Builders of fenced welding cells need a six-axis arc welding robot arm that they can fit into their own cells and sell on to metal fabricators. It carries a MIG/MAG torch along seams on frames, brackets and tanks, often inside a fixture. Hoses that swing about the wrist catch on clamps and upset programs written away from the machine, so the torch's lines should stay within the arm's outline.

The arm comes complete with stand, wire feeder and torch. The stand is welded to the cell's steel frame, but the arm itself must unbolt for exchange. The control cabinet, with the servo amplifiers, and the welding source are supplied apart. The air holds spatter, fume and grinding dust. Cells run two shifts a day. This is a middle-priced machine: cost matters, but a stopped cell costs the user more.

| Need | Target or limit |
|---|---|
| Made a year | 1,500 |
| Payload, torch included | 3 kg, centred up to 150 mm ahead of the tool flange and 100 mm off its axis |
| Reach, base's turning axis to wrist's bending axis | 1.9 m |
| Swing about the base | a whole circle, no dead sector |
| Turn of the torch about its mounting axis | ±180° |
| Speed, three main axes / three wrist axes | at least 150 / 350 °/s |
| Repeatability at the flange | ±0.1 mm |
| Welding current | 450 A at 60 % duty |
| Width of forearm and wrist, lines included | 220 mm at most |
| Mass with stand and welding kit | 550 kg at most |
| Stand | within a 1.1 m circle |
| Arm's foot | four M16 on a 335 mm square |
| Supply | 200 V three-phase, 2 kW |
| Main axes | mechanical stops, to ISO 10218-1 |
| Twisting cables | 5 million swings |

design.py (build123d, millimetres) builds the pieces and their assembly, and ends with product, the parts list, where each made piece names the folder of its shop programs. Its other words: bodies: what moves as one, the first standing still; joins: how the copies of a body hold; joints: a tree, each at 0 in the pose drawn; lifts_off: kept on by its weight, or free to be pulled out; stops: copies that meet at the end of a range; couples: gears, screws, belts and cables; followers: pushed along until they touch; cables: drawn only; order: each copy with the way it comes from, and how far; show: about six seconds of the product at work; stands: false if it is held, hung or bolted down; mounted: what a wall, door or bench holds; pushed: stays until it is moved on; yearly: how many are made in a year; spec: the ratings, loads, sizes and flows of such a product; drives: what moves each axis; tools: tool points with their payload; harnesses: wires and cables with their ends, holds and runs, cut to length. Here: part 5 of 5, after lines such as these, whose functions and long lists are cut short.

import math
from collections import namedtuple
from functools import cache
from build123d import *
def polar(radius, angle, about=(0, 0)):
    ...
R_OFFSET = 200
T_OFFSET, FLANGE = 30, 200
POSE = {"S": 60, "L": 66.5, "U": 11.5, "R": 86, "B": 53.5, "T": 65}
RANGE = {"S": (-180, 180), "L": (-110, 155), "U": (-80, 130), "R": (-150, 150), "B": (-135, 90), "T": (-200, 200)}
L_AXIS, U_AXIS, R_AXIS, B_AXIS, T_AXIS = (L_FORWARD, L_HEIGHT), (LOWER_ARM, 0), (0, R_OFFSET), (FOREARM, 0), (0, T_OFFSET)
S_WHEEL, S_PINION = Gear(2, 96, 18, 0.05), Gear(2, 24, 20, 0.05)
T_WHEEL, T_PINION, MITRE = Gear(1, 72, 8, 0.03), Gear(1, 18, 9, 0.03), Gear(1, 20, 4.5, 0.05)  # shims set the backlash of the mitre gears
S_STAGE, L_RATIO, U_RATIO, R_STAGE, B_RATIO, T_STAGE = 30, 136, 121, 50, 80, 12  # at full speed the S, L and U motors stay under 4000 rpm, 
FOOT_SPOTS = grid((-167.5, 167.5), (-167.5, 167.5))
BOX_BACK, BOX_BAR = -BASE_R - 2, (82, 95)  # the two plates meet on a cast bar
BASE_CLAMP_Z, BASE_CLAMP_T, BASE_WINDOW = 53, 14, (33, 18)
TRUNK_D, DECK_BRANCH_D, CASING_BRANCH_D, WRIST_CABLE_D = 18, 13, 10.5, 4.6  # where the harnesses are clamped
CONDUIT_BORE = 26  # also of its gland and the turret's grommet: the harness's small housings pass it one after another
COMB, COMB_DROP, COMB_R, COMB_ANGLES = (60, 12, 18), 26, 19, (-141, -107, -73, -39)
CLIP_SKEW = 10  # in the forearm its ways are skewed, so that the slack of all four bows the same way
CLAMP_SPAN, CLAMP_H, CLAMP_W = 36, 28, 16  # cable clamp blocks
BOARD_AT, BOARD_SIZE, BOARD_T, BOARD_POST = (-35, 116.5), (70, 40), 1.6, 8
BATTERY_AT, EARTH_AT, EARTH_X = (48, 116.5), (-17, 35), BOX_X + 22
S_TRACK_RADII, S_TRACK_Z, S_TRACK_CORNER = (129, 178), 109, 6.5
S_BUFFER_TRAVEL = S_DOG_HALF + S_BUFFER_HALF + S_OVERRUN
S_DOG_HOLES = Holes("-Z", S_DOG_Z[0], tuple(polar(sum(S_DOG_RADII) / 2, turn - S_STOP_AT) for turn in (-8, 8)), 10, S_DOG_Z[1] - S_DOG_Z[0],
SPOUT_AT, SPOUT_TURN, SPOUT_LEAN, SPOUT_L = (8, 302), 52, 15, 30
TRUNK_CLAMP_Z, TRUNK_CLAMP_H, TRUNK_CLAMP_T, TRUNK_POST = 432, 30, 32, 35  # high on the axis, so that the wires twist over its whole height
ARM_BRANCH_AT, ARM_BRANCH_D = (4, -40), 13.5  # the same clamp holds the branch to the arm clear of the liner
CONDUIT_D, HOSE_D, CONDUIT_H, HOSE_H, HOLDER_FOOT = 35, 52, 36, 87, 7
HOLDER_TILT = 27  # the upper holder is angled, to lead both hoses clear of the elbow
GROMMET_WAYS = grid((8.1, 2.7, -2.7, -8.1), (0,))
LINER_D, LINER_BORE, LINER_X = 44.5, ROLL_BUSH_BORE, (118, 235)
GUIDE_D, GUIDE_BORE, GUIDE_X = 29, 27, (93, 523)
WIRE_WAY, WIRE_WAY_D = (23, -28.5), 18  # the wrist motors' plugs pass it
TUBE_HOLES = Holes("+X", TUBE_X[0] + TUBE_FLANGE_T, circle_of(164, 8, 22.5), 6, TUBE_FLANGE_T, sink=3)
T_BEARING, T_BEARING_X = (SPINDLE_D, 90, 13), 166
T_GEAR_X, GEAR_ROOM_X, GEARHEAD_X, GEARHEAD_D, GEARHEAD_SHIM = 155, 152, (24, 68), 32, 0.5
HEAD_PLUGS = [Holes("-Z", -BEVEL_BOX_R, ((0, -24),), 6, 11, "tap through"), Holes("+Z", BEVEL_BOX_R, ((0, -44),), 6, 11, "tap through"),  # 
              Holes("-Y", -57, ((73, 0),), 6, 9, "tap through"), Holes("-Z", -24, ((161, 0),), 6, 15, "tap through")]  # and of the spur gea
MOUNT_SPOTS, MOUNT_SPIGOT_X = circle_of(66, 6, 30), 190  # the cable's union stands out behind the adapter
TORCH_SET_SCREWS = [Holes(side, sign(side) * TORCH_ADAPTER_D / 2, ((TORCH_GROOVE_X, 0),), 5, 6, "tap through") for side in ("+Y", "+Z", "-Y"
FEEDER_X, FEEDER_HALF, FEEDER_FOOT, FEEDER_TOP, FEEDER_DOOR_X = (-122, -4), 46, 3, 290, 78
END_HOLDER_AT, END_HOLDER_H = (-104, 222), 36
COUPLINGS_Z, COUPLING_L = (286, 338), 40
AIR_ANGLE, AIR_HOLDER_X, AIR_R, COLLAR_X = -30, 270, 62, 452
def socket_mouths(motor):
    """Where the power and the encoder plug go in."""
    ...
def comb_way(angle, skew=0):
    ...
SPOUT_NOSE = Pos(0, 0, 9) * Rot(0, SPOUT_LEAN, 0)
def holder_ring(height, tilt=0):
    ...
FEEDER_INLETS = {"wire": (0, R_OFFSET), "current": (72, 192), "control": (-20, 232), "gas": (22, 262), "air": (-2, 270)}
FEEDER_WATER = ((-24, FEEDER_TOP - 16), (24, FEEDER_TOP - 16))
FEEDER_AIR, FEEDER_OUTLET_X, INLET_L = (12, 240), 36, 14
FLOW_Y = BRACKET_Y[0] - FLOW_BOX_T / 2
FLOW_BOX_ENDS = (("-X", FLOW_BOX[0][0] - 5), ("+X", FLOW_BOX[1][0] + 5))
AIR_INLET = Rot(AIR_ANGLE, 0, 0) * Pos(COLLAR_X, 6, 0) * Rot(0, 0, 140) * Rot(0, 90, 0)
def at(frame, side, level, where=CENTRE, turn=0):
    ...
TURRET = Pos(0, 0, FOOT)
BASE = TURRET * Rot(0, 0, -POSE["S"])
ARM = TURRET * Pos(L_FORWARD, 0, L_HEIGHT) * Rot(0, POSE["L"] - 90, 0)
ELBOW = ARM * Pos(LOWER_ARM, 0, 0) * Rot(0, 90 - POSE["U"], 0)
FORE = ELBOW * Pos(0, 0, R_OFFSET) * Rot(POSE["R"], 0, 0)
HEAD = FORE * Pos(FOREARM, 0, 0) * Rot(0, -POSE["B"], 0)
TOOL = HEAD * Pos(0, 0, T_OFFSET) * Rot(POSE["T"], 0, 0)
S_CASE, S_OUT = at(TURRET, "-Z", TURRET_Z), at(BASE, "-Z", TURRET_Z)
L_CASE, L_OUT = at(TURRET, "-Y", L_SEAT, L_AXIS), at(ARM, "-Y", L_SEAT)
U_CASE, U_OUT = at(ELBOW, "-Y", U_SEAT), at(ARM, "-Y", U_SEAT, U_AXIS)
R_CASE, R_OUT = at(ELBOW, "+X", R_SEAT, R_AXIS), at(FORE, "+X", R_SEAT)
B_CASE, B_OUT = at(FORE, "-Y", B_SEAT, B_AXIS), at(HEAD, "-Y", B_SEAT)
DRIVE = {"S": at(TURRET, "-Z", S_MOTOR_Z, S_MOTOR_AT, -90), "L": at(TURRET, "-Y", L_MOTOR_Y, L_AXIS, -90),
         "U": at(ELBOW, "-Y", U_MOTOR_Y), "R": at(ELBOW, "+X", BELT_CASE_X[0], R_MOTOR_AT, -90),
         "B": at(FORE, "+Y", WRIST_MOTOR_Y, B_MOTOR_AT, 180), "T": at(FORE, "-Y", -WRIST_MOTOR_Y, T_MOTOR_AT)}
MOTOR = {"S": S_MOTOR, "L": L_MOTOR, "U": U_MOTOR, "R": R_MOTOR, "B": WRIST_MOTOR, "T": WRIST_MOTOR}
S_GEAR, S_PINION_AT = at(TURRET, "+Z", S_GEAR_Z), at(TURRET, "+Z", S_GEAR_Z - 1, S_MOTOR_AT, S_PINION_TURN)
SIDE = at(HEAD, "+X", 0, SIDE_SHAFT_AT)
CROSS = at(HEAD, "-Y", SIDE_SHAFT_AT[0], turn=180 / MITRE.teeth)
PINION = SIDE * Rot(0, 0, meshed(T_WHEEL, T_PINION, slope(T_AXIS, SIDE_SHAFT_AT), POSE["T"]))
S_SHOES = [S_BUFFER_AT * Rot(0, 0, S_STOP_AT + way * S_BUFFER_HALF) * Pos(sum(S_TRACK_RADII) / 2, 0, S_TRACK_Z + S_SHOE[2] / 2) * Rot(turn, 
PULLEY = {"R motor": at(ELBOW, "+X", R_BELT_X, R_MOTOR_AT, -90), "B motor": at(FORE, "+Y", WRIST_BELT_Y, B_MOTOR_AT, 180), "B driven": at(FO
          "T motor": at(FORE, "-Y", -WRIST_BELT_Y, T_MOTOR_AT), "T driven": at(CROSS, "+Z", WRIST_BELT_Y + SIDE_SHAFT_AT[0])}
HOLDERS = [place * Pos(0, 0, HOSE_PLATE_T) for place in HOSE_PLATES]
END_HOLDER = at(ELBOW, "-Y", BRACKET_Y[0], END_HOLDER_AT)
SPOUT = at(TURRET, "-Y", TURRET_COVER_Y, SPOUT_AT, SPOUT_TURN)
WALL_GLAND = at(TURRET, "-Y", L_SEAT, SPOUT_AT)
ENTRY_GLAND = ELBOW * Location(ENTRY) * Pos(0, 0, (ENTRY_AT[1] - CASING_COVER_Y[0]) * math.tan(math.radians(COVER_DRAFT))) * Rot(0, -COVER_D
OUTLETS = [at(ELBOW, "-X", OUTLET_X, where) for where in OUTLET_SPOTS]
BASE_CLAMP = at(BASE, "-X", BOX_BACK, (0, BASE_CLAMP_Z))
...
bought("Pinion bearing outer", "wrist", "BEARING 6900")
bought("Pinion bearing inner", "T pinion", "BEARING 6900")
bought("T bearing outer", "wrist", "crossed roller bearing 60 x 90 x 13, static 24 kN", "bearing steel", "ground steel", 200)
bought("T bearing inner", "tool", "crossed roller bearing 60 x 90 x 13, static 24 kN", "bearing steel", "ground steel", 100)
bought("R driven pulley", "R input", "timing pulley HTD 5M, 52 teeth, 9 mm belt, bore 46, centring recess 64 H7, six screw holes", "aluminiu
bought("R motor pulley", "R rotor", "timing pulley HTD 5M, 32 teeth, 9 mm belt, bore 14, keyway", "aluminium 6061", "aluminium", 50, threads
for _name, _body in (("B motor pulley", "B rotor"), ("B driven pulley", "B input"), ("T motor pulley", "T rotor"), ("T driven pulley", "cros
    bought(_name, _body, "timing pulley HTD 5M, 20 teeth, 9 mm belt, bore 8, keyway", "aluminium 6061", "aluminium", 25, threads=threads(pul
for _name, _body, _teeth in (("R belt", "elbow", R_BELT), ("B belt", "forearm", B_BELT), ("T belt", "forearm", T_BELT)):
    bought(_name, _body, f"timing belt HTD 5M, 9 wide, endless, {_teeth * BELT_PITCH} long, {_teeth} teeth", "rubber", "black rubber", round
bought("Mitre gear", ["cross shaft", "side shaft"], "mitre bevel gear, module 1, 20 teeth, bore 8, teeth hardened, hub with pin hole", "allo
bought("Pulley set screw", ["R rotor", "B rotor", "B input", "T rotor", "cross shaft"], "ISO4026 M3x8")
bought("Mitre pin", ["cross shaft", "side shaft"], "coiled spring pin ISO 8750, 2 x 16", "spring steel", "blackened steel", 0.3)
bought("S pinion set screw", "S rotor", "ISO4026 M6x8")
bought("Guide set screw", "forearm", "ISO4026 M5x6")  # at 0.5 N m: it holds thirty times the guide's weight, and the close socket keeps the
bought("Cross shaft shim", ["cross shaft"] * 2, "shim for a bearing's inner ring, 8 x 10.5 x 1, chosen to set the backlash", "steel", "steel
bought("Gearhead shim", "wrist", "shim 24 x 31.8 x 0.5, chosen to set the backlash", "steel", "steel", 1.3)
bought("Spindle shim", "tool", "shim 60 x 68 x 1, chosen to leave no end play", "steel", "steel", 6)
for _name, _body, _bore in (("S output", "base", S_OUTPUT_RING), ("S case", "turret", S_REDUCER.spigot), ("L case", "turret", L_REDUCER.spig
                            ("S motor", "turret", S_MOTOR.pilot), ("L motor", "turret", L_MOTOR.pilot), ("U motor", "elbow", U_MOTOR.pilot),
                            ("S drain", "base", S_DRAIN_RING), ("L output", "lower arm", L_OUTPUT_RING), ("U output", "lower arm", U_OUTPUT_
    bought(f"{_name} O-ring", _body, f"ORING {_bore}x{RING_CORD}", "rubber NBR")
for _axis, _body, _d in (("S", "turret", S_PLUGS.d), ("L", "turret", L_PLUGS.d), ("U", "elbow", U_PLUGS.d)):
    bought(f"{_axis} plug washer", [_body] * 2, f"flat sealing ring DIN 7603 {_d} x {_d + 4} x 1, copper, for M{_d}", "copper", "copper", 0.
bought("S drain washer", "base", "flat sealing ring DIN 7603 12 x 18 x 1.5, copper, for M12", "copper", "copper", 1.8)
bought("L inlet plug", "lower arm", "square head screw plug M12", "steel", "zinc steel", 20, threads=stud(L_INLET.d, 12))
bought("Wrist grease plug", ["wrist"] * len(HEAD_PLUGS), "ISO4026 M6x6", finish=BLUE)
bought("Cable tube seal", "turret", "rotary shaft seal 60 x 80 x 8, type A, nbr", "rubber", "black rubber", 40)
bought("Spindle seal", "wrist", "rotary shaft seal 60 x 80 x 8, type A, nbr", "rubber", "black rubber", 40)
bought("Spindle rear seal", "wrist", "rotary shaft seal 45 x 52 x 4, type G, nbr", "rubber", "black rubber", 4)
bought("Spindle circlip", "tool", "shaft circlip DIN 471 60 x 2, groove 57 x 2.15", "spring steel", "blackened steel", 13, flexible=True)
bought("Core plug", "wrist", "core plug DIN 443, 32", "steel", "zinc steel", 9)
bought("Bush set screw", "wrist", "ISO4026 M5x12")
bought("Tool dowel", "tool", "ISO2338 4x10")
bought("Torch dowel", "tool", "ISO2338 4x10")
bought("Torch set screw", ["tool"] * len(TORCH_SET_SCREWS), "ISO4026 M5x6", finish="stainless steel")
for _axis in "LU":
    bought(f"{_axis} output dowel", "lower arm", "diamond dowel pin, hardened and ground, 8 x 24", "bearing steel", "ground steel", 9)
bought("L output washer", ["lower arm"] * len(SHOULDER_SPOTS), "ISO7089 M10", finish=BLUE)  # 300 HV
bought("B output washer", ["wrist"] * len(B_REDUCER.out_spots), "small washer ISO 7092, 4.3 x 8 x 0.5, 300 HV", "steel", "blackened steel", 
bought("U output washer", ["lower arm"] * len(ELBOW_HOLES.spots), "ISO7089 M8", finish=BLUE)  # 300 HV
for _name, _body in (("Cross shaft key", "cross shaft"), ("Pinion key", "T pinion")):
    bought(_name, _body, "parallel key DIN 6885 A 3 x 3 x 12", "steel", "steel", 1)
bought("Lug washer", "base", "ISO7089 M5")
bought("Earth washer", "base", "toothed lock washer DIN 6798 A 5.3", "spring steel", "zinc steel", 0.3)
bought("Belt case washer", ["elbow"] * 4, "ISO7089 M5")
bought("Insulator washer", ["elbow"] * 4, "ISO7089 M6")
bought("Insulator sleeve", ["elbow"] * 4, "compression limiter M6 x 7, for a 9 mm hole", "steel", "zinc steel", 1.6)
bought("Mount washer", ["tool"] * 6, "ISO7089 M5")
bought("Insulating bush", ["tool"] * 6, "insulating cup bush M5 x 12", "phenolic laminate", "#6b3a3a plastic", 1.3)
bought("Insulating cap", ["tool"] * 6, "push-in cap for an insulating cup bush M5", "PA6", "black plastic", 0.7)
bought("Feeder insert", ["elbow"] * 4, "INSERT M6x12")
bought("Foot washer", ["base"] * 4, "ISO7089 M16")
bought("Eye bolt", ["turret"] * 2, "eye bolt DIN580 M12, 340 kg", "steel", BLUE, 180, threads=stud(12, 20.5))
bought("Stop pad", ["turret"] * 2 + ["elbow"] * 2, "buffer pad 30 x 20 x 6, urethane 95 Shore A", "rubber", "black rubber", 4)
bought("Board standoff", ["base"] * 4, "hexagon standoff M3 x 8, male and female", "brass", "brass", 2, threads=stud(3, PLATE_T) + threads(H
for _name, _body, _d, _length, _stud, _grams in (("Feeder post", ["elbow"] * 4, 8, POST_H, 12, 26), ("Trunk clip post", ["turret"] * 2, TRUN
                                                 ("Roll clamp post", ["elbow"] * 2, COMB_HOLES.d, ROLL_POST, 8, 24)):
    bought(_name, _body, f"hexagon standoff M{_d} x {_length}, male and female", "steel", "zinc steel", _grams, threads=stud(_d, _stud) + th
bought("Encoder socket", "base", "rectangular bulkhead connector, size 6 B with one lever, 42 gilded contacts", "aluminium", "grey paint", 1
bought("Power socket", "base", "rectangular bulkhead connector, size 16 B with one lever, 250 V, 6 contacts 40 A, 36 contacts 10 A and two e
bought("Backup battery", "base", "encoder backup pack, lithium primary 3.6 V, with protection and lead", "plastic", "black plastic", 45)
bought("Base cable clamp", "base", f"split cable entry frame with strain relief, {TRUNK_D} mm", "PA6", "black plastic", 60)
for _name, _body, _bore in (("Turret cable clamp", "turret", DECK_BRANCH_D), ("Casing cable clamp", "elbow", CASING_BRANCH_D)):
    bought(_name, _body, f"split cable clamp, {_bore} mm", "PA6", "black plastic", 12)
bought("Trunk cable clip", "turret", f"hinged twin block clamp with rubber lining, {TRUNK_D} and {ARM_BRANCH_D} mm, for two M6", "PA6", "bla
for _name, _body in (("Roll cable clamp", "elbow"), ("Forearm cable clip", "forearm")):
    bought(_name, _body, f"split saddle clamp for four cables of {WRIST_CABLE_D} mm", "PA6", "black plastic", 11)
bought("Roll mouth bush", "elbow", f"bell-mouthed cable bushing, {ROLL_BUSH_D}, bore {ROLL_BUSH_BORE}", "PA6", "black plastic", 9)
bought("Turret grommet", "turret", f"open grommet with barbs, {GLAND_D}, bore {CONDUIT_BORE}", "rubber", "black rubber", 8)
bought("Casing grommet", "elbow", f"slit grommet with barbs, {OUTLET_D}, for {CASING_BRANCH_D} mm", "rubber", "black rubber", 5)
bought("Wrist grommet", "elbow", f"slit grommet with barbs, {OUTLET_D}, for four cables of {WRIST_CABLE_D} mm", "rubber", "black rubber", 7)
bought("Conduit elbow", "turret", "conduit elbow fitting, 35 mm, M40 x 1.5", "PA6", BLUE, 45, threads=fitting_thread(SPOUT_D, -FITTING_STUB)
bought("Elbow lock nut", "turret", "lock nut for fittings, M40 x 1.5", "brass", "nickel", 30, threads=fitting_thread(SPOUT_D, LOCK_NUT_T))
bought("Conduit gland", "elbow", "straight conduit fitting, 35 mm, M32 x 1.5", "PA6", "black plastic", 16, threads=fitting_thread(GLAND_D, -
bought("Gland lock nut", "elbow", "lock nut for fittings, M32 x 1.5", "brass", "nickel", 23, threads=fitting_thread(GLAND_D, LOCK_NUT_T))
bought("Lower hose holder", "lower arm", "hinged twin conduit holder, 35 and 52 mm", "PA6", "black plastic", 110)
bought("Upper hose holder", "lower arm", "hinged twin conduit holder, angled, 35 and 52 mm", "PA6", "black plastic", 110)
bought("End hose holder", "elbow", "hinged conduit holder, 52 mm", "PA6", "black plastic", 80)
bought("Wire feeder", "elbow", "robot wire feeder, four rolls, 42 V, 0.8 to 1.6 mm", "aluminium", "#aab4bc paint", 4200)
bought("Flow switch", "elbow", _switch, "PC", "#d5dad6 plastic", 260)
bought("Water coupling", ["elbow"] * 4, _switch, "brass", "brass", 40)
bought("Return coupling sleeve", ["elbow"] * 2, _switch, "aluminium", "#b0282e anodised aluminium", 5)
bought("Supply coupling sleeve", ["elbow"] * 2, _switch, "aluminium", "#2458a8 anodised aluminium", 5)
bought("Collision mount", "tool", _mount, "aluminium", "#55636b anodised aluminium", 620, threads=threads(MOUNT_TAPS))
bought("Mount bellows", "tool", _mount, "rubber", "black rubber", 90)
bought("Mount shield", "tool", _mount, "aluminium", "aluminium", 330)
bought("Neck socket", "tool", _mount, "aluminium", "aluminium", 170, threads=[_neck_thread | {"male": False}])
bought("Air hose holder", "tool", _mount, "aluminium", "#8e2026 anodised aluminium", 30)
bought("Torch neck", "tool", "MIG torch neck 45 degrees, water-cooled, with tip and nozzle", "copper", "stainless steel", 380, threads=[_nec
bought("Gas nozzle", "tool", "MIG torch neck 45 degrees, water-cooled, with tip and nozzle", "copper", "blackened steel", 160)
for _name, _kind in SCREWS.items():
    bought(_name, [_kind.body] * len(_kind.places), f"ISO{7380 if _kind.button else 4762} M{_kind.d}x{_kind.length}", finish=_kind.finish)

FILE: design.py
PRESSED = [("Cable tube", "Base"), ("Cable tube seal", "Turret"), ("Turret grommet", "Turret"), ("Casing grommet", "Casing cover"), ("Wrist grommet", "Casing cover"), ("Roll liner", "Roll flange"),
           ("Pilot sleeve", "Fork"), ("Core plug", "Wrist head"), ("Spindle seal", "Wrist cap"), ("Spindle rear seal", "Wrist head"), ("Tool dowel", "Spindle"), ("Torch dowel", "Torch hub"),
           ("L output dowel", "Lower arm"), ("U output dowel", "Lower arm"), ("Roll mouth bush", "Roll belt case"),
           ("Mitre pin-1", "Mitre gear-1"), ("Mitre pin-1", "Cross shaft"), ("Mitre pin-2", "Mitre gear-2"), ("Mitre pin-2", "T reducer input"),
           *[(f"Insulating cap-{k}", f"Insulating bush-{k}") for k in range(1, 7)], *[(f"Feeder insert-{k + 1}", f"Feeder insulator-{k // 2 + 1}") for k in range(4)],
           ("Cross shaft bearing inner-1", "Cross shaft"), ("Cross shaft bearing inner-2", "Cross shaft"), ("Pinion bearing inner", "T pinion"), ("T bearing inner", "Spindle"),
           ("B support bearing inner", "Bearing cartridge")]  # a push fit up to its shoulder, so that the cartridge draws out
BONDED = [("Type plate", "Base"), ("Zero plate", "Turret"), ("Trunk liner", "Cable tube"),  # with elastic adhesive
          *[(f"S buffer shoe-{k}", "S stop buffer") for k in (1, 2)], ("Cross shaft bearing outer-1", "Bearing cartridge"), ("Cross shaft bearing outer-2", "Bearing cartridge"),
          ("B support bearing outer", "Wrist head"), ("Pinion bearing outer", "Pinion bush"), ("T pinion", "T reducer output"),  # the compound takes up the key's play
          *[(f"Stop pad-{k + 1}", casting) for k, casting in enumerate(["Turret"] * 2 + ["Elbow casing"] * 2)]]


# ================================================================ order of assembly
def put(frame, side, travel, *names):
    return {"put": [n for n in names if n[0] == "@"] + copies(*names), "from": way(frame, side), "travel": travel}


def first(*names):
    return {"put": copies(*names)}


def drive_in(name, recess=0):
    return put(SCREWS[name].places[0], "+Z", SCREWS[name].length + recess + 4, name)


def stacked(*names, recess=0):
    """Sleeves and washers, and last the screws that hold them."""
    return [*[put(SCREWS[names[-1]].places[0], "+Z", 16 + recess, name) for name in names[:-1]], drive_in(names[-1], recess)]


def pulley_on(name):
    return [put(PULLEY[name], "+Z", 30, f"{name} pulley"), put(PULLEY[name], "-X", 20, f"Pulley set screw-{list(PULLEY).index(name) + 1}")]


def lead_in(name, frame, *moves):
    """The moves are from its place outward."""
    return {"put": copies(name) or [name], "path": [[round(a - b, 4) for a, b in zip(point(frame, *move), point(frame))] for move in moves]}


def group(name, *steps):
    return {"group": name, "steps": list(steps)}


def motor_parts(axis):
    return [f"{axis} motor {part}" for part in ("stator", "rotor", "brake", "encoder")]


def reducer_parts(axis):
    return [f"{axis} reducer case", f"{axis} reducer output", f"{axis} main bearing", f"{axis} reducer seal"] + [f"{axis} reducer input"] * (axis not in "LU")


def bearing(name, copy=1):
    return f"{name} outer-{copy}", f"{name} inner-{copy}"


def wrist_drive(axis, plate):
    return [group(f"{axis} drive", first(plate), put(DRIVE[axis], "-Z", 30, *motor_parts(axis)), drive_in(f"{axis} motor screw"), *pulley_on(f"{axis} motor")),
            {"put": [f"@{axis} drive"], "from": way(DRIVE[axis]), "travel": 130}, {"put": [f"{axis} belt-1"], "in_place": "wound"}, drive_in(f"{axis} plate screw")]


ORDER = [
    first("Riser drum"), put(BASE, "+Z", 30, "Riser ring"), put(BASE, "+Z", 30, "Adapter plate"), drive_in("Sunk adapter screw"), drive_in("Adapter screw"),
    group("S gearing", first(*reducer_parts("S")), put(TURRET, "+Z", 50, "S case O-ring"), put(TURRET, "+Z", 20, "S centre gear"), drive_in("S gear screw")),
    group("S buffer", first("S stop buffer"), *[put(place, "-Y", 10, f"S buffer shoe-{k + 1}") for k, place in enumerate(S_SHOES)]),
    group("foot", first("Base"), put(BASE, "+Z", 70, "S output O-ring"), put(BASE, "+Z", 70, "S drain O-ring"), *stacked("S drain washer", "S drain plug"),
          put(BASE, "+Z", 70, "@S buffer")),
    group("swivel", first("Turret"), put(TURRET, "+Z", 20, "Cable tube seal"), put(TURRET, "-Z", 20, "S stop dog"), drive_in("S dog screw", S_DOG_HOLES.sink), put(TURRET, "-Z", 80, "@S gearing"), drive_in("S case screw"),
          put(BASE, "-Z", 80, "@foot"), drive_in("S output screw"), put(BASE, "-Z", 280, "Cable tube")),
    put(BASE, "+Z", 40, "@swivel"), put(BASE, "-Y", 10, "Type plate"), put(BASE, "+Z", 10, "Zero post"), drive_in("Zero post screw"),
    *[lead_in(f"{name}-{k + 1}", BASE, (0, 0, 55), (x, y, 0)) for name in ("Foot washer", "Foot screw") for k, (x, y) in enumerate(FOOT_SPOTS)],
    put(BASE, "+Z", 200, "Trunk liner"), put(TURRET, "+Y", 30, "Trunk clip post"), *stacked("S plug washer", "S grease plug"), put(TURRET, "+Z", 25, "Eye bolt", "Zero plate"),
    group("S drive", first(*motor_parts("S")), put(DRIVE["S"], "+Z", 55, "S motor O-ring"), put(DRIVE["S"], "+Z", 50, "S pinion"), put(S_PINION_AT, "-X", 15, "S pinion set screw")),
    put(TURRET, "+Z", 80, "@S drive"), drive_in("S motor screw"),
    put(L_CASE, "+Z", 10, "L case O-ring"), put(L_CASE, "+Z", 30, *reducer_parts("L")), drive_in("L case screw"), drive_in("Shipping stay screw", 10),
    *[put(TURRET, "-Y", 25, f"Stop pad-{k}") for k in (1, 2)],
    *[group(f"{axis} drive", first(*motor_parts(axis)), put(DRIVE[axis], "+Z", 55, f"{axis} motor O-ring"), put(DRIVE[axis], "+Z", 50, f"{axis} reducer input"),
            drive_in(f"{axis} input screw", 5)) for axis in "LU"],
    put(DRIVE["L"], "-Z", 180, "@L drive"), drive_in("L motor screw"), *stacked("L plug washer", "L grease plug"),
    group("arm", first("Lower arm"), put(ARM, "+Y", 70, "L output O-ring"), put(ARM, "+Y", 70, "U output O-ring"), put(ARM, "+Y", 70, "L output dowel", "U output dowel"),
          put(ARM, "-Y", 20, "L inlet plug"), drive_in("U inlet plug")),
    put(ARM, "-Y", 80, "@arm"), *stacked("L output washer", "L output screw"), put(ARM, "-Y", 30, "Hose plate"), drive_in("Hose plate screw"), put(ARM, "-Y", 30, "Lower hose holder", "Upper hose holder"), drive_in("Holder screw"),
    group("R drive", first(*motor_parts("R")), *pulley_on("R motor")),
    group("roll output", first("Roll flange"), put(FORE, "-X", 30, "Roll liner")),
    group("elbow", first("Elbow casing"), put(U_CASE, "+Z", 10, "U case O-ring"), put(U_CASE, "+Z", 30, *reducer_parts("U")), drive_in("U case screw"),
          *[put(ELBOW, "-Y", 25, f"Stop pad-{k}") for k in (3, 4)], drive_in("Lug screw"),
          put(DRIVE["U"], "-Z", 170, "@U drive"), drive_in("U motor screw"), *stacked("U plug washer", "U grease plug"), put(R_CASE, "+Z", 90, *reducer_parts("R")), drive_in("R case screw"),
          put(R_CASE, "-Z", 20, "R driven pulley"), drive_in("R pulley screw"), {"put": ["R belt-1"], "in_place": "wound"},
          put(ELBOW, "-X", 30, "Roll belt case"), *stacked("Belt case washer", "Belt case screw"), put(ELBOW, "-X", 40, "@R drive"), drive_in("R motor screw"),
          put(ELBOW, "-X", 10, "Belt case lid"), drive_in("Belt lid screw"), put(ELBOW, "-X", 20, "Roll mouth bush"), put(ELBOW, "+Z", 20, "Roll clamp post"),
          put(FORE, "+X", 120, "@roll output"), drive_in("R output screw")),
    put(ELBOW, "+Y", 70, "@elbow"), *stacked("U output washer", "U output screw"),
    group("T gearing", first("T pinion"), put(SIDE, "-Z", 110, *bearing("Pinion bearing")), put(SIDE, "-Z", 110, "Pinion bush"), put(PINION, "+X", 6, "Pinion key"),
          put(SIDE, "-Z", 20, *reducer_parts("T")), put(SIDE, "-Z", 20, "Mitre gear-2"), put(SIDE, "+X", 20, "Mitre pin-2")),
    group("spindle", first("Spindle"), put(TOOL, "+X", 40, *bearing("T bearing")), put(TOOL, "+X", 30, "Spindle shim"), put(TOOL, "+X", 30, "Spindle circlip"), put(TOOL, "+X", 15, "Tool dowel")),
    # The cross shaft stands on an anvil pin inside its gear's teeth, and a sleeve with a depth stop presses each bearing on by its inner ring; the outer rings slide in the cartridge.
    group("cross shaft", first("Cross shaft"), put(CROSS, "-Z", 15, "Mitre gear-1"), put(CROSS, "+X", 20, "Mitre pin-1"), put(CROSS, "+Z", 45, "Cross shaft shim-1"),
          put(CROSS, "+Z", 45, *bearing("Cross shaft bearing")), put(CROSS, "+Z", 45, "Bearing cartridge"), put(CROSS, "+Z", 30, *bearing("Cross shaft bearing", 2)),
          put(CROSS, "+Z", 25, "Cross shaft shim-2"), put(CROSS, "+X", 6, "Cross shaft key"), *pulley_on("T driven")),
    group("head", first("Wrist head"), put(HEAD, "+X", 30, "Spindle rear seal"), put(HEAD, "-Y", 15, *bearing("B support bearing"))),
    # The head goes between the bare cheeks with 8 mm to spare; the B reducer then comes through its cheek into the head's pilot.
    group("wrist", first("Fork"), put(FORE, "-X", 20, "Pilot sleeve"), put(HEAD, "+X", 100, "@head"),
          put(FORE, "+Y", 50, *reducer_parts("B")), drive_in("B case screw"), *stacked("B output washer", "B output screw"), *pulley_on("B driven"),
          put(HEAD, "+X", 160, "Gearhead shim"), put(HEAD, "+X", 170, "@T gearing"), drive_in("Gearhead screw"), put(HEAD, "+X", 30, "@spindle"),
          put(HEAD, "+X", 40, "Wrist cap"), drive_in("Wrist cap screw"), put(HEAD, "-Z", 20, "Bush set screw"), put(HEAD, "+X", 25, "Spindle seal"),
          put(FORE, "-Y", 45, "@cross shaft"), drive_in("Cartridge screw"), lead_in("Core plug", HEAD, (0, 12, 0), (0, 0, 120)),
          *[put(HEAD, plug.side, 12, f"Wrist grease plug-{k + 1}") for k, plug in enumerate(HEAD_PLUGS)],
          put(FORE, "-X", 30, "Forearm tube"), drive_in("Fork screw", 280), drive_in("Strip screw"), drive_in("Zero pad screw")),
    group("turret cover", first("Turret cover"), put(SPOUT, "+Z", 15, "Conduit elbow"), put(SPOUT, "-Z", 65, "Elbow lock nut")),
    put(WALL_GLAND, "+Z", 15, "Turret grommet"), put(TURRET, "-Y", 30, "@turret cover"), drive_in("Turret cover screw"),
    group("casing cover", first("Casing cover"), put(ENTRY_GLAND, "+Z", 15, "Conduit gland"), lead_in("Gland lock nut", ENTRY_GLAND, (0, 0, -10), (55, 0, 0))),
    put(FORE, "+X", 30, "@wrist"), *[lead_in(f"Tube screw-{k + 1}", FORE, (30, 0, 0), (0, *where)) for k, where in enumerate(TUBE_HOLES.spots)],
    *wrist_drive("B", "Motor plate-1"), *wrist_drive("T", "Motor plate-2"),
    # The arm's harness is drawn in here. The casing cover is held off while the tails are passed through its holes and plugged together; then clamps and covers are shut.
    lead_in("Base cable clamp", BASE, (-10, 0, 0), (0, 0, BOARD_AT[1] - BASE_CLAMP_Z), (-100, 0, 0)), drive_in("Base clamp screw"),
    put(TURRET, "+Y", 20, "Trunk cable clip"), drive_in("Trunk clip screw"),
    lead_in("Turret cable clamp", TURRET, (0, 0, 10), (220, 0, 0)), drive_in("Turret clamp screw"), put(ELBOW, "+Z", 20, "Casing cable clamp"), drive_in("Casing clamp screw"),
    put(ELBOW, "+Z", 20, "Roll cable clamp"), drive_in("Roll clamp screw"), put(FORE, "+Z", 95, "Forearm cable clip"), drive_in("Clip screw"),
    put(FORE, "-X", GUIDE_X[1] - GUIDE_X[0] + 25, "Torch guide"), put(FORE, "+Z", 45, "Guide set screw"),
    *stacked("Earth washer", "Lug washer", "Earth stud", recess=22),
    group("connector plate", first("Connector plate"), put(BASE, "-X", 20, "Encoder socket", "Power socket"), drive_in("Socket screw")),
    group("battery plate", first("Battery plate"), put(BASE, "+X", 10, "Board standoff"),
          put(BASE, "+X", 10, "Battery board"), drive_in("Board screw"), put(BASE, "+X", 10, "Backup battery"), drive_in("Battery screw")),

    put(ELBOW, "-Y", 45, "@casing cover"), drive_in("Casing cover screw"), put(OUTLETS[0], "+Z", 12, "Casing grommet", "Wrist grommet"),
    put(BASE, "-X", 45, "@connector plate"), drive_in("Connector plate screw"), put(BASE, "-X", 45, "@battery plate"), drive_in("Battery plate screw"),
    put(FORE, "+Y", 25, "Left cheek cover"), drive_in("Left cover screw"), put(FORE, "-Y", 25, "Right cheek cover"), drive_in("Right cover screw"),
    put(FORE, "+Z", 15, "Forearm lid"), drive_in("Lid screw"),
    put(ELBOW, "+Z", 20, "Feeder post"), put(ELBOW, "+Z", 20, "Feeder plate"), drive_in("Feeder plate screw"),
    put(ELBOW, "+Z", 20, "Feeder insulator"), put(ELBOW, "+Z", 20, "Feeder insert"), *stacked("Insulator sleeve", "Insulator washer", "Insulator screw", recess=8),
    put(ELBOW, "+Z", 20, "Feeder bracket"), put(ELBOW, "+Z", 200, "Wire feeder"), drive_in("Feeder screw"), put(ELBOW, "-Y", 20, "End hose holder"), drive_in("End holder screw"),
    put(ELBOW, "-Y", 30, "Flow switch", "Water coupling", "Return coupling sleeve", "Supply coupling sleeve"), drive_in("Flow switch screw"),
    put(TOOL, "+X", 20, "Torch hub"), put(TOOL, "+X", 15, "Torch dowel"), drive_in("Torch hub screw"),
    group("torch mount", first("Collision mount", "Air hose holder", "Mount bellows", "Mount shield", "Neck socket"), put(TOOL, "-X", 60, "Insulating disc"), put(TOOL, "-X", 60, "Torch adapter"),
          *stacked("Insulating bush", "Mount washer", "Mount screw", recess=35), put(TOOL, "-X", 35, "Insulating cap")),
    put(TOOL, "+X", 45, "@torch mount"), *[put(TOOL, hole.side, 12, f"Torch set screw-{k + 1}") for k, hole in enumerate(TORCH_SET_SCREWS)],
    put(TOOL, "+X", 50, "Torch neck", "Gas nozzle"),
]


# ================================================================ wiring
def end(copy, by, frame, where, out, **more):
    return {"on": copy, "by": by, "at": point(frame, *where), "out": way(frame, out)} | more


def hold(copy, frame, where, along):
    return {"at": point(frame, *where), "along": way(frame, along)} | ({"by": copy} if copy else {})


def past(frame, *spots):
    return [point(frame, *where) for where in spots]


def motor_ends(axis, power_plug, encoder_plug, leaves=None, **more):
    more |= {"row": way(DRIVE[axis], "+Z" if leaves else "+Y")} | ({"exit": leaves} if leaves else {})
    return {f"{axis} {use}": end(f"{axis} motor {part}-1", plug, DRIVE[axis], mouth, "+X", keyed=f"coded insert, and a sleeve marked {axis}", **more)
            for use, part, plug, mouth in zip(("power", "encoder"), ("stator", "encoder"), (power_plug, encoder_plug), socket_mouths(MOTOR[axis]))}


Feed = namedtuple("Feed", "phase earth amps brake_amps")
FEEDS = {"S": Feed("2.5 mm2", "2.5 mm2", 10.7, 0.9), "L": Feed("4 mm2", "4 mm2", 16.7, 1), "U": Feed("1 mm2", "1 mm2", 6.8, 0.6),
         "R": Feed("0.5 mm2", "0.75 mm2", 2.8, 0.4), "B": Feed("AWG24", "0.75 mm2", 0.9, 0.25), "T": Feed("AWG24", "0.75 mm2", 0.9, 0.25)}
# The power socket's 40 A contacts are main.1 to 6, and its two earth terminals main.7 and 8.
MAIN_CONTACTS = {("S", 1): 1, ("S", 2): 2, ("S", 3): 3, ("L", 1): 4, ("L", 2): 5, ("L", 3): 6, ("L", 4): 7}


def at_base(axis, use, pin):
    """The contact in the base that a pin of a motor's plug leads to."""
    k = list(MOTOR).index(axis)
    if use == "power":
        return ("main", MAIN_CONTACTS[axis, pin]) if (axis, pin) in MAIN_CONTACTS else ("power", 6 * k + pin)
    return ("signal", 5 * k + pin) if pin <= 5 else ("backup", 2 * k + pin - 5)


def at_link(axis, use, pin):
    return f"{axis} {use} link", pin


def at_motor(axis, use, pin):
    return f"{axis} {use}", pin


def power_cores(axis):
    """Pin, net, size, colour and current of each core to a motor's power plug."""
    feed = FEEDS[axis]
    return [*[(pin, f"{axis}_{net}", feed.phase, colour, feed.amps) for pin, net, colour in ((1, "U", "red"), (2, "V", "white"), (3, "W", "black"))], (4, "PE", feed.earth, "green-yellow", 0),
            (5, f"{axis}_BRAKE+", "AWG24", "orange", feed.brake_amps), (6, f"{axis}_BRAKE-", "AWG24", "grey", feed.brake_amps)]


def encoder_cores(axis):
    return [(pin + 1, net, "AWG26", colour, amps) for pin, (net, colour, amps) in enumerate((
        (f"{axis}_5V", "red", 0.08), (f"{axis}_0V", "black", 0.08), (f"{axis}_DATA+", "blue", 0.01), (f"{axis}_DATA-", "white", 0.01), (f"{axis}_SCREEN", "drain", 0),
        (f"BAT_{axis}", "orange", 0.001), ("GND", "brown", 0.001)))]


def motor_wires(axis, *ends):
    """Single cores of extra-fine strands in thin, slippery PTFE, made for torsion."""
    return [[net, *["{}.{}".format(*contact(axis, use, pin)) for contact in ends], f"{size} flex PTFE 600 V {colour}", amps]
            for use, cores in (("power", power_cores(axis)), ("encoder", encoder_cores(axis)[5:])) for pin, net, size, colour, amps in cores]


def motor_cable(cable, cores, axis, use, *ends):
    return line(*cable, *[contact(axis, use, 1)[0] for contact in ends],
                cores=[[net, *[str(contact(axis, use, pin)[1]) for contact in ends], colour, amps] for pin, net, _, colour, amps in cores])


PAIR = ("1x2x0.14 screened twisted pair robot cable", 2.9)


def encoder_pairs(axis, *ends):
    """A twisted pair for the supply and a screened one for the data, whose drain wire has a contact of its own."""
    cores = encoder_cores(axis)
    return [motor_cable(("1x2x0.14 twisted pair robot cable", 2.5), cores[:2], axis, "encoder", *ends), motor_cable(PAIR, cores[2:5], axis, "encoder", *ends)]


def shock_pair(start, finish, first_pin=1):
    return line(*PAIR, start, finish, cores=[[net, str(first_pin + k), str(1 + k), colour, amps]
                                             for k, (net, colour, amps) in enumerate((("SHOCK+", "brown", 0.02), ("SHOCK-", "blue", 0.02), ("SHOCK_SCREEN", "drain", 0)))])


# The arm's harness ends under the casing cover in nine small housings, on tails of staggered length: plug, y, z, tail.
LINKS = {"U power": ("Mini-Fit 2x3", -114, 195, 60), "U encoder": ("Micro-Fit 2x4", -130, 195, 70), "R power": ("Micro-Fit 2x3", -114, 208, 80), "R encoder": ("Micro-Fit 2x4", -130, 208, 90),
         "collision": ("Micro-Fit 2x2", -122, 220, 100), "B power": ("Micro-Fit 2x3", -112, 255, 125), "B encoder": ("Micro-Fit 2x4", -117, 265, 145),
         "T power": ("Micro-Fit 2x3", -127, 255, 135), "T encoder": ("Micro-Fit 2x4", -132, 265, 155)}


def link(name, out, mates):
    plug, y, z, _ = LINKS[name]
    return {f"{name} link": {"by": plug, "body": "elbow", "at": point(ELBOW, 174, y, z), "out": way(ELBOW, out), "row": way(ELBOW, "+Y"), "mates": f"{mates}.{name} link",
                             "keyed": f"by its reach, and a sleeve marked {name}"}}


def sleeved(*via):
    """In closed silicone-glass sleeve, which turns spatter and water, and on which the plugs' glands seal."""
    return {"via": list(via), "cover": "sleeve"}


def in_conduit(bore, *via):
    return {"via": list(via), "cover": f"conduit {bore}"}


def line(kind, d, start, finish, **more):
    return {"kind": kind, "d": d, "from": start, "to": finish} | more


CLAMP_MIDDLE = (0, 0, CLAMP_H / 2)
ARM_STRETCHES = [(axis, at_base, at_motor if axis in "SL" else at_link) for axis in MOTOR]
MODULES = {"keyed": "by its size", "fitted_in_place": True}  # the wired contact modules, 34 x 15, go down the liner one by one, and are then clipped into the sockets' frames
ARM_HARNESS = {
    "name": "Arm", "after": "T plate screw-1",
    "ends": {"signal": end("Connector plate-1", "heavy-duty 42", SOCKETS[0], (0, 0, -14), "-Z", drawn="Encoder socket-1", amps=4, **MODULES),
             "power": end("Connector plate-1", "heavy-duty 36", SOCKETS[1], (20, 0, -14), "-Z", drawn="Power socket-1", amps=10, mm2=2.5, **MODULES),
             "main": end("Connector plate-1", "heavy-duty 8", SOCKETS[1], (-20, 0, -14), "-Z", drawn="Power socket-1", amps=40, mm2=6, **MODULES),
             "backup": {"board": "Battery board-1", "ref": "J3"},
             "earth": end("Earth stud-1", "ring M5", BASE, (EARTH_X - EARTH_STACK[0], *EARTH_AT), "+Z", row=way(BASE, "-X")),
             **motor_ends("S", "M23 6", "M17 7", way(TURRET, "+X")), **motor_ends("L", "M23 6", "M17 7", way(TURRET, "-X")),
             **{key: plug for name in LINKS for key, plug in link(name, "+X", f"Wrist {name}" if name[0] in "BT" else "Elbow").items()}},
    "holds": {"box": hold(None, BASE, (BOX_BACK - 24, 0, BASE_CLAMP_Z), "+X"), "base clamp": hold("Base cable clamp-1", BASE_CLAMP, (0, 0, BASE_CLAMP_T / 2), "-Z"),
              "trunk clip": hold("Trunk cable clip-1", TURRET, (0, 0, TRUNK_CLAMP_Z), "+Z"), "crown": hold(None, TURRET, (0, 0, TRUNK_CLAMP_Z + 22), "+Z"),
              "branch clip": hold("Trunk cable clip-1", TURRET, (*ARM_BRANCH_AT, TRUNK_CLAMP_Z), "-Z"),
              "turret clamp": hold("Turret cable clamp-1", TURRET_CLAMP, CLAMP_MIDDLE, "+Y"), "deck": hold(None, TURRET, (62, 85, 287), "+Y"),
              "spout": hold("Conduit elbow-1", SPOUT * SPOUT_NOSE, (0, 0, 22), "+Z"),
              "lower holder": hold("Lower hose holder-1", HOLDERS[0], (0, 0, CONDUIT_H), "+X"), "upper holder": hold("Upper hose holder-1", HOLDERS[1] * holder_ring(CONDUIT_H, HOLDER_TILT), (0, 0, 0), "+X"),
              "entry": hold("Conduit gland-1", ENTRY_GLAND, (0, 0, 10), "-Z"), "cover": hold(None, ENTRY_GLAND, (0, 0, -20), "-Z")},
    "runs": [["earth", 140, *past(BASE, (-258, -17, 85), (-236, -12, 100), (-232, -8, 70)), "box"],
             ["signal", 125, *past(BASE, (-240, -66, 72)), "box"], ["power", 125, *past(BASE, (-240, 68, 72)), "box"], ["main", 115, *past(BASE, (-248, 28, 85)), "box"],
             ["backup", 150, *past(BASE, (-235, -40, 118), (-240, -15, 90)), "box"],
             ["box", 17, "base clamp", 572, *past(BASE, (-60, 0, 30), (0, 0, 85), (0, 0, 300)), "trunk clip"],  # unbound, so that each core twists by itself
             sleeved("trunk clip", 22, "crown", 335, *past(TURRET, (32, -8, 492), (64, -14, 450), (64, -8, 340), (62, 25, 290)), "turret clamp", 23, "deck"),
             sleeved("deck", 290, *past(TURRET, (105, 140, 300), (95, 205, 335)), "S power"), sleeved("deck", 325, *past(TURRET, (108, 135, 310), (90, 205, 380)), "S encoder"),
             sleeved("deck", 205, *past(TURRET, (55, 115, 325), (55, 90, 375)), "L power"), sleeved("deck", 170, *past(TURRET, (100, 110, 310)), "L encoder"),
             sleeved("crown", 105, *past(TURRET, (1, -8, 475), (3, -32, 475)), "branch clip", 260, *past(TURRET, (6, -41, 335), (SPOUT_AT[0], -70, SPOUT_AT[1])), "spout"),
             in_conduit(CONDUIT_BORE, "spout", 505, *past(TURRET, (33, -235, 331), (83, -270, 374), (146, -280, 409), (233, -255, 465)), "lower holder", 324, "upper holder",
                        485, *past(ARM, (614, -228, 12), (693, -235, 35), (771, -215, 23)), *past(ELBOW, (70, -160, 82)), "entry"),
             ["entry", 30, "cover"], *[["cover", tail, f"{name} link"] for name, (*_, tail) in LINKS.items()]],
    "wires": [wire for stretch in ARM_STRETCHES for wire in motor_wires(*stretch)] + [["PE", "main.8", "earth.1", "4 mm2 flex green-yellow"]],
    "cables": [pair for stretch in ARM_STRETCHES for pair in encoder_pairs(*stretch)] + [shock_pair("signal", "collision link", 31)]}
ELBOW_LINKS = [name for name in LINKS if name[0] not in "BT"]
ELBOW_HARNESS = {
    "name": "Elbow", "after": "Tube screw-8",
    "ends": {**{key: plug for name in ELBOW_LINKS for key, plug in link(name, "-X", "Arm").items()},
             "collision": end("Wire feeder-1", "M8 3", ELBOW, (FEEDER_X[1], 26, 176), "+X", after="Feeder screw-1"),
             **motor_ends("U", "M17 6", "M12 8", way(ELBOW, "+Z")), **motor_ends("R", "M17 6", "M12 8", way(ELBOW, "-Y"))},
    "holds": {"cover": hold(None, OUTLETS[0], (0, 0, -12), "+Z"), "outlet": hold("Casing grommet-1", OUTLETS[0], (0, 0, -2), "+Z"),
              "casing clamp": hold("Casing cable clamp-1", CASING_CLAMP, CLAMP_MIDDLE, "+Y"), "far side": hold(None, CASING_CLAMP, (0, CLAMP_W, CLAMP_H / 2), "+Y")},
    "runs": [*[[f"{name} link", tail, "cover"] for name, tail in zip(ELBOW_LINKS, (29, 32, 30, 30, 33))],
             sleeved("cover", 10, "outlet", 236, *past(ELBOW, (78, -108, 180), (56, -45, 128)), "casing clamp", 16, "far side"),
             *[sleeved("far side", length, name) for name, length in (("U power", 130), ("U encoder", 164), ("R power", 70), ("R encoder", 80))],
             ["far side", 125, *past(ELBOW, (52, 68, 145), (56, 44, 170)), "collision"]],
    "wires": [wire for axis in "UR" for wire in motor_wires(axis, at_link, at_motor)],
    "cables": [pair for axis in "UR" for pair in encoder_pairs(axis, at_link, at_motor)] + [shock_pair("collision link", "collision")]}
WRIST_CABLES = {"power": ("6x0.2 torsion robot cable, 600 V", power_cores), "encoder": ("3x2x0.14 screened twisted pair torsion robot cable", encoder_cores)}


def wrist_cable(k, axis, use, lengths):
    """From the casing cover round the torch guide to a motor in the fork; it is plugged in before the motor is pushed home."""
    name, angle, (kind, cores) = f"{axis} {use}", COMB_ANGLES[k], WRIST_CABLES[use]
    y = polar(COMB_R, angle)[0]
    wound = [(x, *polar((GUIDE_D + LINER_BORE) / 4, angle + share * POSE["R"], R_AXIS)) for x, share in ((115, -0.03), (175, -0.35), (235, -0.55), (320, -0.3), (390, 0.4))]
    through = polar(4, (210, 300, 120, 30)[k], (WIRE_WAY[0], WIRE_WAY[1] - 2))
    return {"name": f"Wrist {name}", "after": "Tube screw-8",
            "ends": link(name, "-X", "Arm") | {name: motor_ends(axis, "Micro-Fit 2x3", "Micro-Fit 2x4")[name]},
            "holds": {"outlet": hold("Wrist grommet-1", OUTLETS[1], (*GROMMET_WAYS[k], -2), "+Z"), "roll clamp": hold("Roll cable clamp-1", ROLL_CLAMP * comb_way(angle), (0, 0, 0), "+X"),
                      "clip": hold("Forearm cable clip-1", TUBE_CLAMP * comb_way(angle, CLIP_SKEW), (0, 0, 0), "+X")},
            "runs": [[f"{name} link", 38, "outlet", lengths[0], *past(ELBOW, (80, -116 - y / 2, 238), (48 - y / 2, -75, 185), (46 - y / 2, -40, 176)), "roll clamp",
                      ROLL_RUN, *past(ELBOW, *wound), "clip", lengths[1], *past(FORE, (522, *through), (565, through[0], -39)), name]],
            "cables": [motor_cable((kind, WRIST_CABLE_D), cores(axis), axis, use, at_link, at_motor)]}


ROLL_RUN = 370  # just long enough to wind 150 degrees round the guide
WRIST_HARNESSES = [wrist_cable(k, *cable) for k, cable in enumerate((("B", "power", (215, 245)), ("B", "encoder", (232, 268)),
                                                                     ("T", "power", (252, 245)), ("T", "encoder", (272, 250))))]
BATTERY_LEAD = {
    "name": "Battery lead", "after": "Battery screw-1",
    "ends": {"pack": end("Backup battery-1", "lead", BATTERY, (-27, 0, 11), "-X", row=way(BATTERY, "+Y"), pitch=2), "board": {"board": "Battery board-1", "ref": "J1"}},
    "runs": [["pack", 55, "board"]],
    "wires": [["VBAT1", "pack.1", "board.1", "AWG26 red", 0.001], ["GND", "pack.2", "board.2", "AWG26 black", 0.001]]}
INLET_X = FEEDER_X[0] - INLET_L
WELDING_HOSE = {
    "name": "Welding hose",
    "ends": {"source": {"by": "open", "body": "turret", "at": point(TURRET, -498, -470, 147), "out": way(TURRET * Rot(0, 16, 0), "+X")},
             **{name: end("Wire feeder-1", by, ELBOW, (INLET_X, *FEEDER_INLETS[name]), "-X") for name, by in (("current", "screw"), ("control", "lead"), ("gas", "fitting"), ("air", "fitting"))},
             "return": end("Water coupling-1", "fitting", COUPLINGS[0], (0, 0, COUPLING_L), "+Z"), "supply": end("Water coupling-3", "fitting", COUPLINGS[2], (0, 0, COUPLING_L), "+Z")},
    "holds": {"lower holder": hold("Lower hose holder-1", HOLDERS[0], (0, 0, HOSE_H), "+X"), "upper holder": hold("Upper hose holder-1", HOLDERS[1] * holder_ring(HOSE_H, HOLDER_TILT), (0, 0, 0), "+X"),
              "end holder": hold("End hose holder-1", END_HOLDER, (0, 0, END_HOLDER_H), "-X"), "mouth": hold(None, ELBOW * Pos(-160, -74, 229) * Rot(0, 10, -32), (0, 0, 0), "-X")},
    "runs": [in_conduit(39, "source", 1125, *past(TURRET, (-262, -455, 91), (-134, -440, 106), (-25, -420, 163), (74, -395, 270), (148, -360, 378), (214, -320, 461), (286, -285, 537)),
                        "lower holder", 324, "upper holder", 615, *past(ARM, (620, -285, -24), (726, -280, -42)), *past(ELBOW, (46, -245, 56), (12, -180, 152), (-48, -118, 208)), "end holder"),
             ["end holder", 60, "mouth"],
             ["mouth", 245, *past(ELBOW, (-222, -10, 222), (-214, 44, 204)), "current"], ["mouth", 300, *past(ELBOW, (-220, -55, 195), (-270, -45, 180), (-255, -25, 222)), "control"],
             ["mouth", 180, *past(ELBOW, (-205, -25, 250)), "gas"], ["mouth", 170, *past(ELBOW, (-205, -35, 260)), "air"],
             ["mouth", 275, *past(ELBOW, (-250, -58, 218), (-280, -62, 258), (-238, -70, 289)), "return"], ["mouth", 235, *past(ELBOW, (-230, -56, 250), (-244, -64, 295), (-210, -70, 335)), "supply"]],
    "cables": [line("welding robot cable 95 mm2", 18, "source", "current"),  # for the torch's 500 A at 60 % duty: 30 W a metre, which the coolant hoses beside it carry off
               line("grey feeder control robot cable", 8, "source", "control", amps=3),
               *[line(f"black PU hose, {name}", 6, "source", name) for name in ("gas", "air")],
               *[line(f"black PU hose, coolant {name}", 10, "source", name) for name in ("return", "supply")]]}
COOLANT_LINKS = [
    {"name": f"Coolant {name}",
     "ends": {"switch": end(f"Water coupling-{k + 1}", "fitting", COUPLINGS[k], (0, 0, COUPLING_L), "+Z"), "feeder": end("Wire feeder-1", "fitting", ELBOW, (FEEDER_X[1] + INLET_L, *port), "+X")},
     "runs": [["switch", length, *past(ELBOW, *route), "feeder"]], "cables": [line("black PU hose, coolant", 6, "switch", "feeder")]}
    for name, k, port, length, route in (("return", 1, FEEDER_WATER[0], 250, ((40, -66, 290), (95, -50, 305), (85, -24, 276))), ("supply", 3, FEEDER_WATER[1], 255, ((50, -55, 330), (90, 0, 300))))]
FLOW_LEAD = {
    "name": "Flow switch lead",
    "ends": {"switch": end("Flow switch-1", "lead", ELBOW, (FLOW_BOX_ENDS[1][1], FLOW_Y, sum(COUPLINGS_Z) / 2), "+X"), "feeder": end("Wire feeder-1", "M8 3", ELBOW, (-25, 0, FEEDER_TOP), "+Z")},
    "runs": [["switch", 185, *past(ELBOW, (-26, -66, 325), (-20, -45, 362), (-25, -12, 365)), "feeder"]],
    "cables": [line("2x0.25 sensor cable", 4, "switch", "feeder", amps=0.05)]}
TORCH_CABLE = {
    "name": "Torch cable", "after": "Torch hub screw-1",  # the coolant returns through the welding cable; each line has its own port in the two fittings
    "ends": {"feeder": end("Wire feeder-1", "fitting", ELBOW, (FEEDER_OUTLET_X, *R_AXIS), "+X"), "torch": end("Collision mount-1", "fitting", TOOL, (MOUNT_SPIGOT_X, 0, 0), "-X")},
    "runs": [{"via": ["feeder", 1146, *past(FORE, (240, 0, 0), (575, 0, 0), (850, -20, 0)), *past(HEAD, (10, -4, 36), (130, 0, T_OFFSET)), "torch"], "cover": "ties"}],
    "cables": [line(kind, d, "feeder", "torch") for kind, d in (("water-cooled welding robot cable", 9), ("black PU hose, coolant supply", 6), ("black PU hose, gas", 6),
                                                                 ("black hose with the wire liner", 7), ("collision switch robot cable", 4))]}
AIR_HOSES = {
    "name": "Blow-out air",
    "ends": {"feeder": end("Wire feeder-1", "fitting", ELBOW, (FEEDER_X[1] + INLET_L, *FEEDER_AIR), "+X"), "neck": end("Torch neck-1", "fitting", TOOL * AIR_INLET, (0, 0, 44), "+Z")},
    "holds": {"holder": hold("Air hose holder-1", AIR_HOLDER, (AIR_HOLDER_X, AIR_R, 0), "+X")},
    "runs": [["feeder", 1325, *past(ELBOW, (85, 2, 209)), *past(FORE, (240, 9, 0), (520, 8, 3), (575, 10, 8), (850, 0, 20)), *past(HEAD, (32, -5, 58), (58, 44, 80), (80, 96, 95), (141, 94, 95), (199, 57, 85)),
              "holder", 160, "neck"]],
    "cables": [line("black PU hose, air", 4, "feeder", "neck")] * 2}
HARNESSES = [ARM_HARNESS, ELBOW_HARNESS, *WRIST_HARNESSES, BATTERY_LEAD, WELDING_HOSE, *COOLANT_LINKS, FLOW_LEAD, TORCH_CABLE, AIR_HOSES]
WIRE_CONDUIT = [{"d": 14, "finish": "black plastic", "through": [
    ["elbow", point(ELBOW, x, 0, z), way(ELBOW * Rot(0, -heading, 0), "+X")]
    for x, z, heading in ((INLET_X, R_OFFSET, 180), (-331, 82, 235), (-548, -278, 238), (-773, -501, 195), (-939, -429, 120), (-967, -356, 103))]}]


# ================================================================ product
def hinge(name, on_body, moves, frame, side="+Z"):
    joint = {"name": name, "type": "hinge", "on": on_body, "moves": moves, "at": point(frame), "axis": way(frame, side)}
    return joint | {"range": [end - POSE[name] for end in RANGE[name]]} if name in RANGE else joint


def geared(follows, drive, ratio, axis):
    return {"follows": follows, "drive": drive, "ratio": ratio, "between": copies(f"{axis} reducer input", f"{axis} reducer output"), "unit": True}


def belted(axis, drive):
    return {"follows": f"{axis} rotor", "drive": drive, "between": copies(f"{axis} motor pulley", f"{axis} driven pulley"), "belt": f"{axis} belt-1"}


product = {
    "name": "Six-axis arc welding robot arm, 3 kg, 1.9 m reach",
    "yearly": 1500,

    "pieces": PIECES,
    "bodies": BODIES,
    "joins": [["Riser ring-1", "Riser drum-1", "weld"],  # MAG
              *[[*copies(a, b), "glue"] for a, b in BONDED], *[[*copies(a, b), "press"] for a, b in PRESSED]],
    # The controller ends all six ranges, and limits R and T together for the torch cable's twist; S, L and U have stops just beyond.
    "joints": [hinge("S", "base", "turret", S_CASE, "-Z"), hinge("L", "turret", "lower arm", L_CASE, "-Z"), hinge("U", "lower arm", "elbow", U_CASE),
               hinge("R", "elbow", "forearm", R_CASE), hinge("B", "forearm", "wrist", HEAD, "-Y"), hinge("T", "wrist", "tool", at(TOOL, "+X", T_BEARING_X)),
               hinge("S input", "turret", "S input", S_GEAR), hinge("S rotor", "turret", "S rotor", DRIVE["S"], "-Z"),
               hinge("L rotor", "turret", "L rotor", DRIVE["L"], "-Z"), hinge("U rotor", "elbow", "U rotor", DRIVE["U"]),
               hinge("R input", "elbow", "R input", R_CASE), hinge("R rotor", "elbow", "R rotor", DRIVE["R"]),
               hinge("B input", "forearm", "B input", B_CASE), hinge("B rotor", "forearm", "B rotor", DRIVE["B"], "-Z"),
               hinge("T pinion", "wrist", "T pinion", SIDE * Pos(0, 0, T_GEAR_X)), hinge("side shaft", "wrist", "side shaft", SIDE),
               hinge("cross shaft", "wrist", "cross shaft", CROSS), hinge("T rotor", "forearm", "T rotor", DRIVE["T"]),
               hinge("S stop", "base", "S stop", at(BASE, "+Z", S_TRACK_Z)) | {"range": [0, 2 * S_BUFFER_TRAVEL], "lifts_off": True}],  # it only rests in its track, under the turret
    "stops": [{"joint": "S stop", "at": turn, "between": [f"S buffer shoe-{k + 1}", "Base-1"]} for k, turn in enumerate((0, 2 * S_BUFFER_TRAVEL))],
    "followers": [{"joint": "S stop", "between": ["S buffer shoe-1", "S stop dog-1"], "pushed": True}],
    "couples": [geared("S input", "S", -S_STAGE, "S"),
                {"follows": "S rotor", "drive": "S input", "ratio": -S_WHEEL.teeth / S_PINION.teeth, "between": ["S pinion-1", "S centre gear-1"]},
                geared("L rotor", "L", L_RATIO, "L"), geared("U rotor", "U", -U_RATIO, "U"),
                geared("R input", "R", -R_STAGE, "R"), belted("R", "R input"), geared("B input", "B", -B_RATIO, "B"), belted("B", "B input"),
                {"follows": "T pinion", "drive": "T", "ratio": -T_WHEEL.teeth / T_PINION.teeth, "between": ["T pinion-1", "Spindle-1"]},
                geared("side shaft", "T pinion", T_STAGE, "T"),
                # Bending B turns the cross shaft too, and the T motor turns with it to hold the torch still; only T's share is listed
                {"follows": "cross shaft", "drive": "side shaft", "ratio": -1, "between": ["Mitre gear-1", "Mitre gear-2"]}, belted("T", "cross shaft")],
    "drives": [{"joint": axis, "by": copies(*motor_parts(axis)[:2]), "rated": rated, "peak": peak, "speed": speed, "brake": True} | ({"with": "B"} if axis == "T" else {})
               for axis, rated, peak, speed in (("S", 820, 2300, 197), ("L", 1225, 3060, 175), ("U", 410, 1030, 185), ("R", 65, 190, 410), ("B", 18, 43, 410), ("T", 10, 18, 610))],
    "tools": [{"on": "Spindle-1", "at": point(TOOL, FLANGE, 0, 0), "payload_kg": 3}],
    # The controller and the welding source stand in cabinets of their own. Rails:
    #   200 V three-phase from six servo amplifiers, by the power socket and the Arm, Elbow and Wrist harnesses, to each motor with its earth:
    #     S 10.7 A (28 peak) and L 16.7 A (42) on the 40 A contacts; U 6.8 A (17), R 2.8 A (8.5), B and T 0.9 A (2.9); peaks last under a second;
    #   24 V, 3.4 A from the controller's six brake outputs, by the power socket, to each brake;
    #   5 V, 0.5 A from the axis board, by the encoder socket, to each encoder, which answers on a screened pair;
    #   3.6 V, 0.6 mA from the backup battery, by the battery board, to each encoder's turn counter;
    #   24 V, 20 mA from the controller's shock sensor input, by the encoder socket, the feeder and the Torch cable, through the collision switch, which stops the drives as it opens;
    #   welding current (500 A at 60 % duty), 42 V 3 A for the feeder, gas, air and coolant by the Welding hose; the flow switch answers on its control cable.
    # Feeder and torch belong to the welding circuit: the acetal rails and the insulating disc and bushes keep them off the earthed arm.
    # The stop buttons on pendant and cabinet open the amplifiers' contactors and the brake rail, so that all six brakes close.
    "harnesses": HARNESSES,
    "cables": WIRE_CONDUIT,
    "order": ORDER,
    "show": [{"move": {"S": -7, "L": -3, "U": -6, "T": 20}, "seconds": 1.4, "steady": True},
             {"move": {"S": -25, "L": -40, "U": -5, "R": -86, "B": -110, "T": -90}, "seconds": 1.3},
             {"move": {"S": -50, "L": -18, "U": -12, "R": -130, "B": -85, "T": -200}, "seconds": 1.1},
             {"move": {"S": -38, "L": -15, "U": -6, "R": -120, "B": -88, "T": -170}, "seconds": 1.4, "steady": True},
             {"move": {"S": 0, "L": 0, "U": 0, "R": 0, "B": 0, "T": 0}, "seconds": 1.3}],
    "stands": False,
    "mounted": ["Riser drum-1"],  # welded all round to the frame of the fenced cell
    "spec": {"grams": 475000, "volts": 200, "watts": 2000},
}
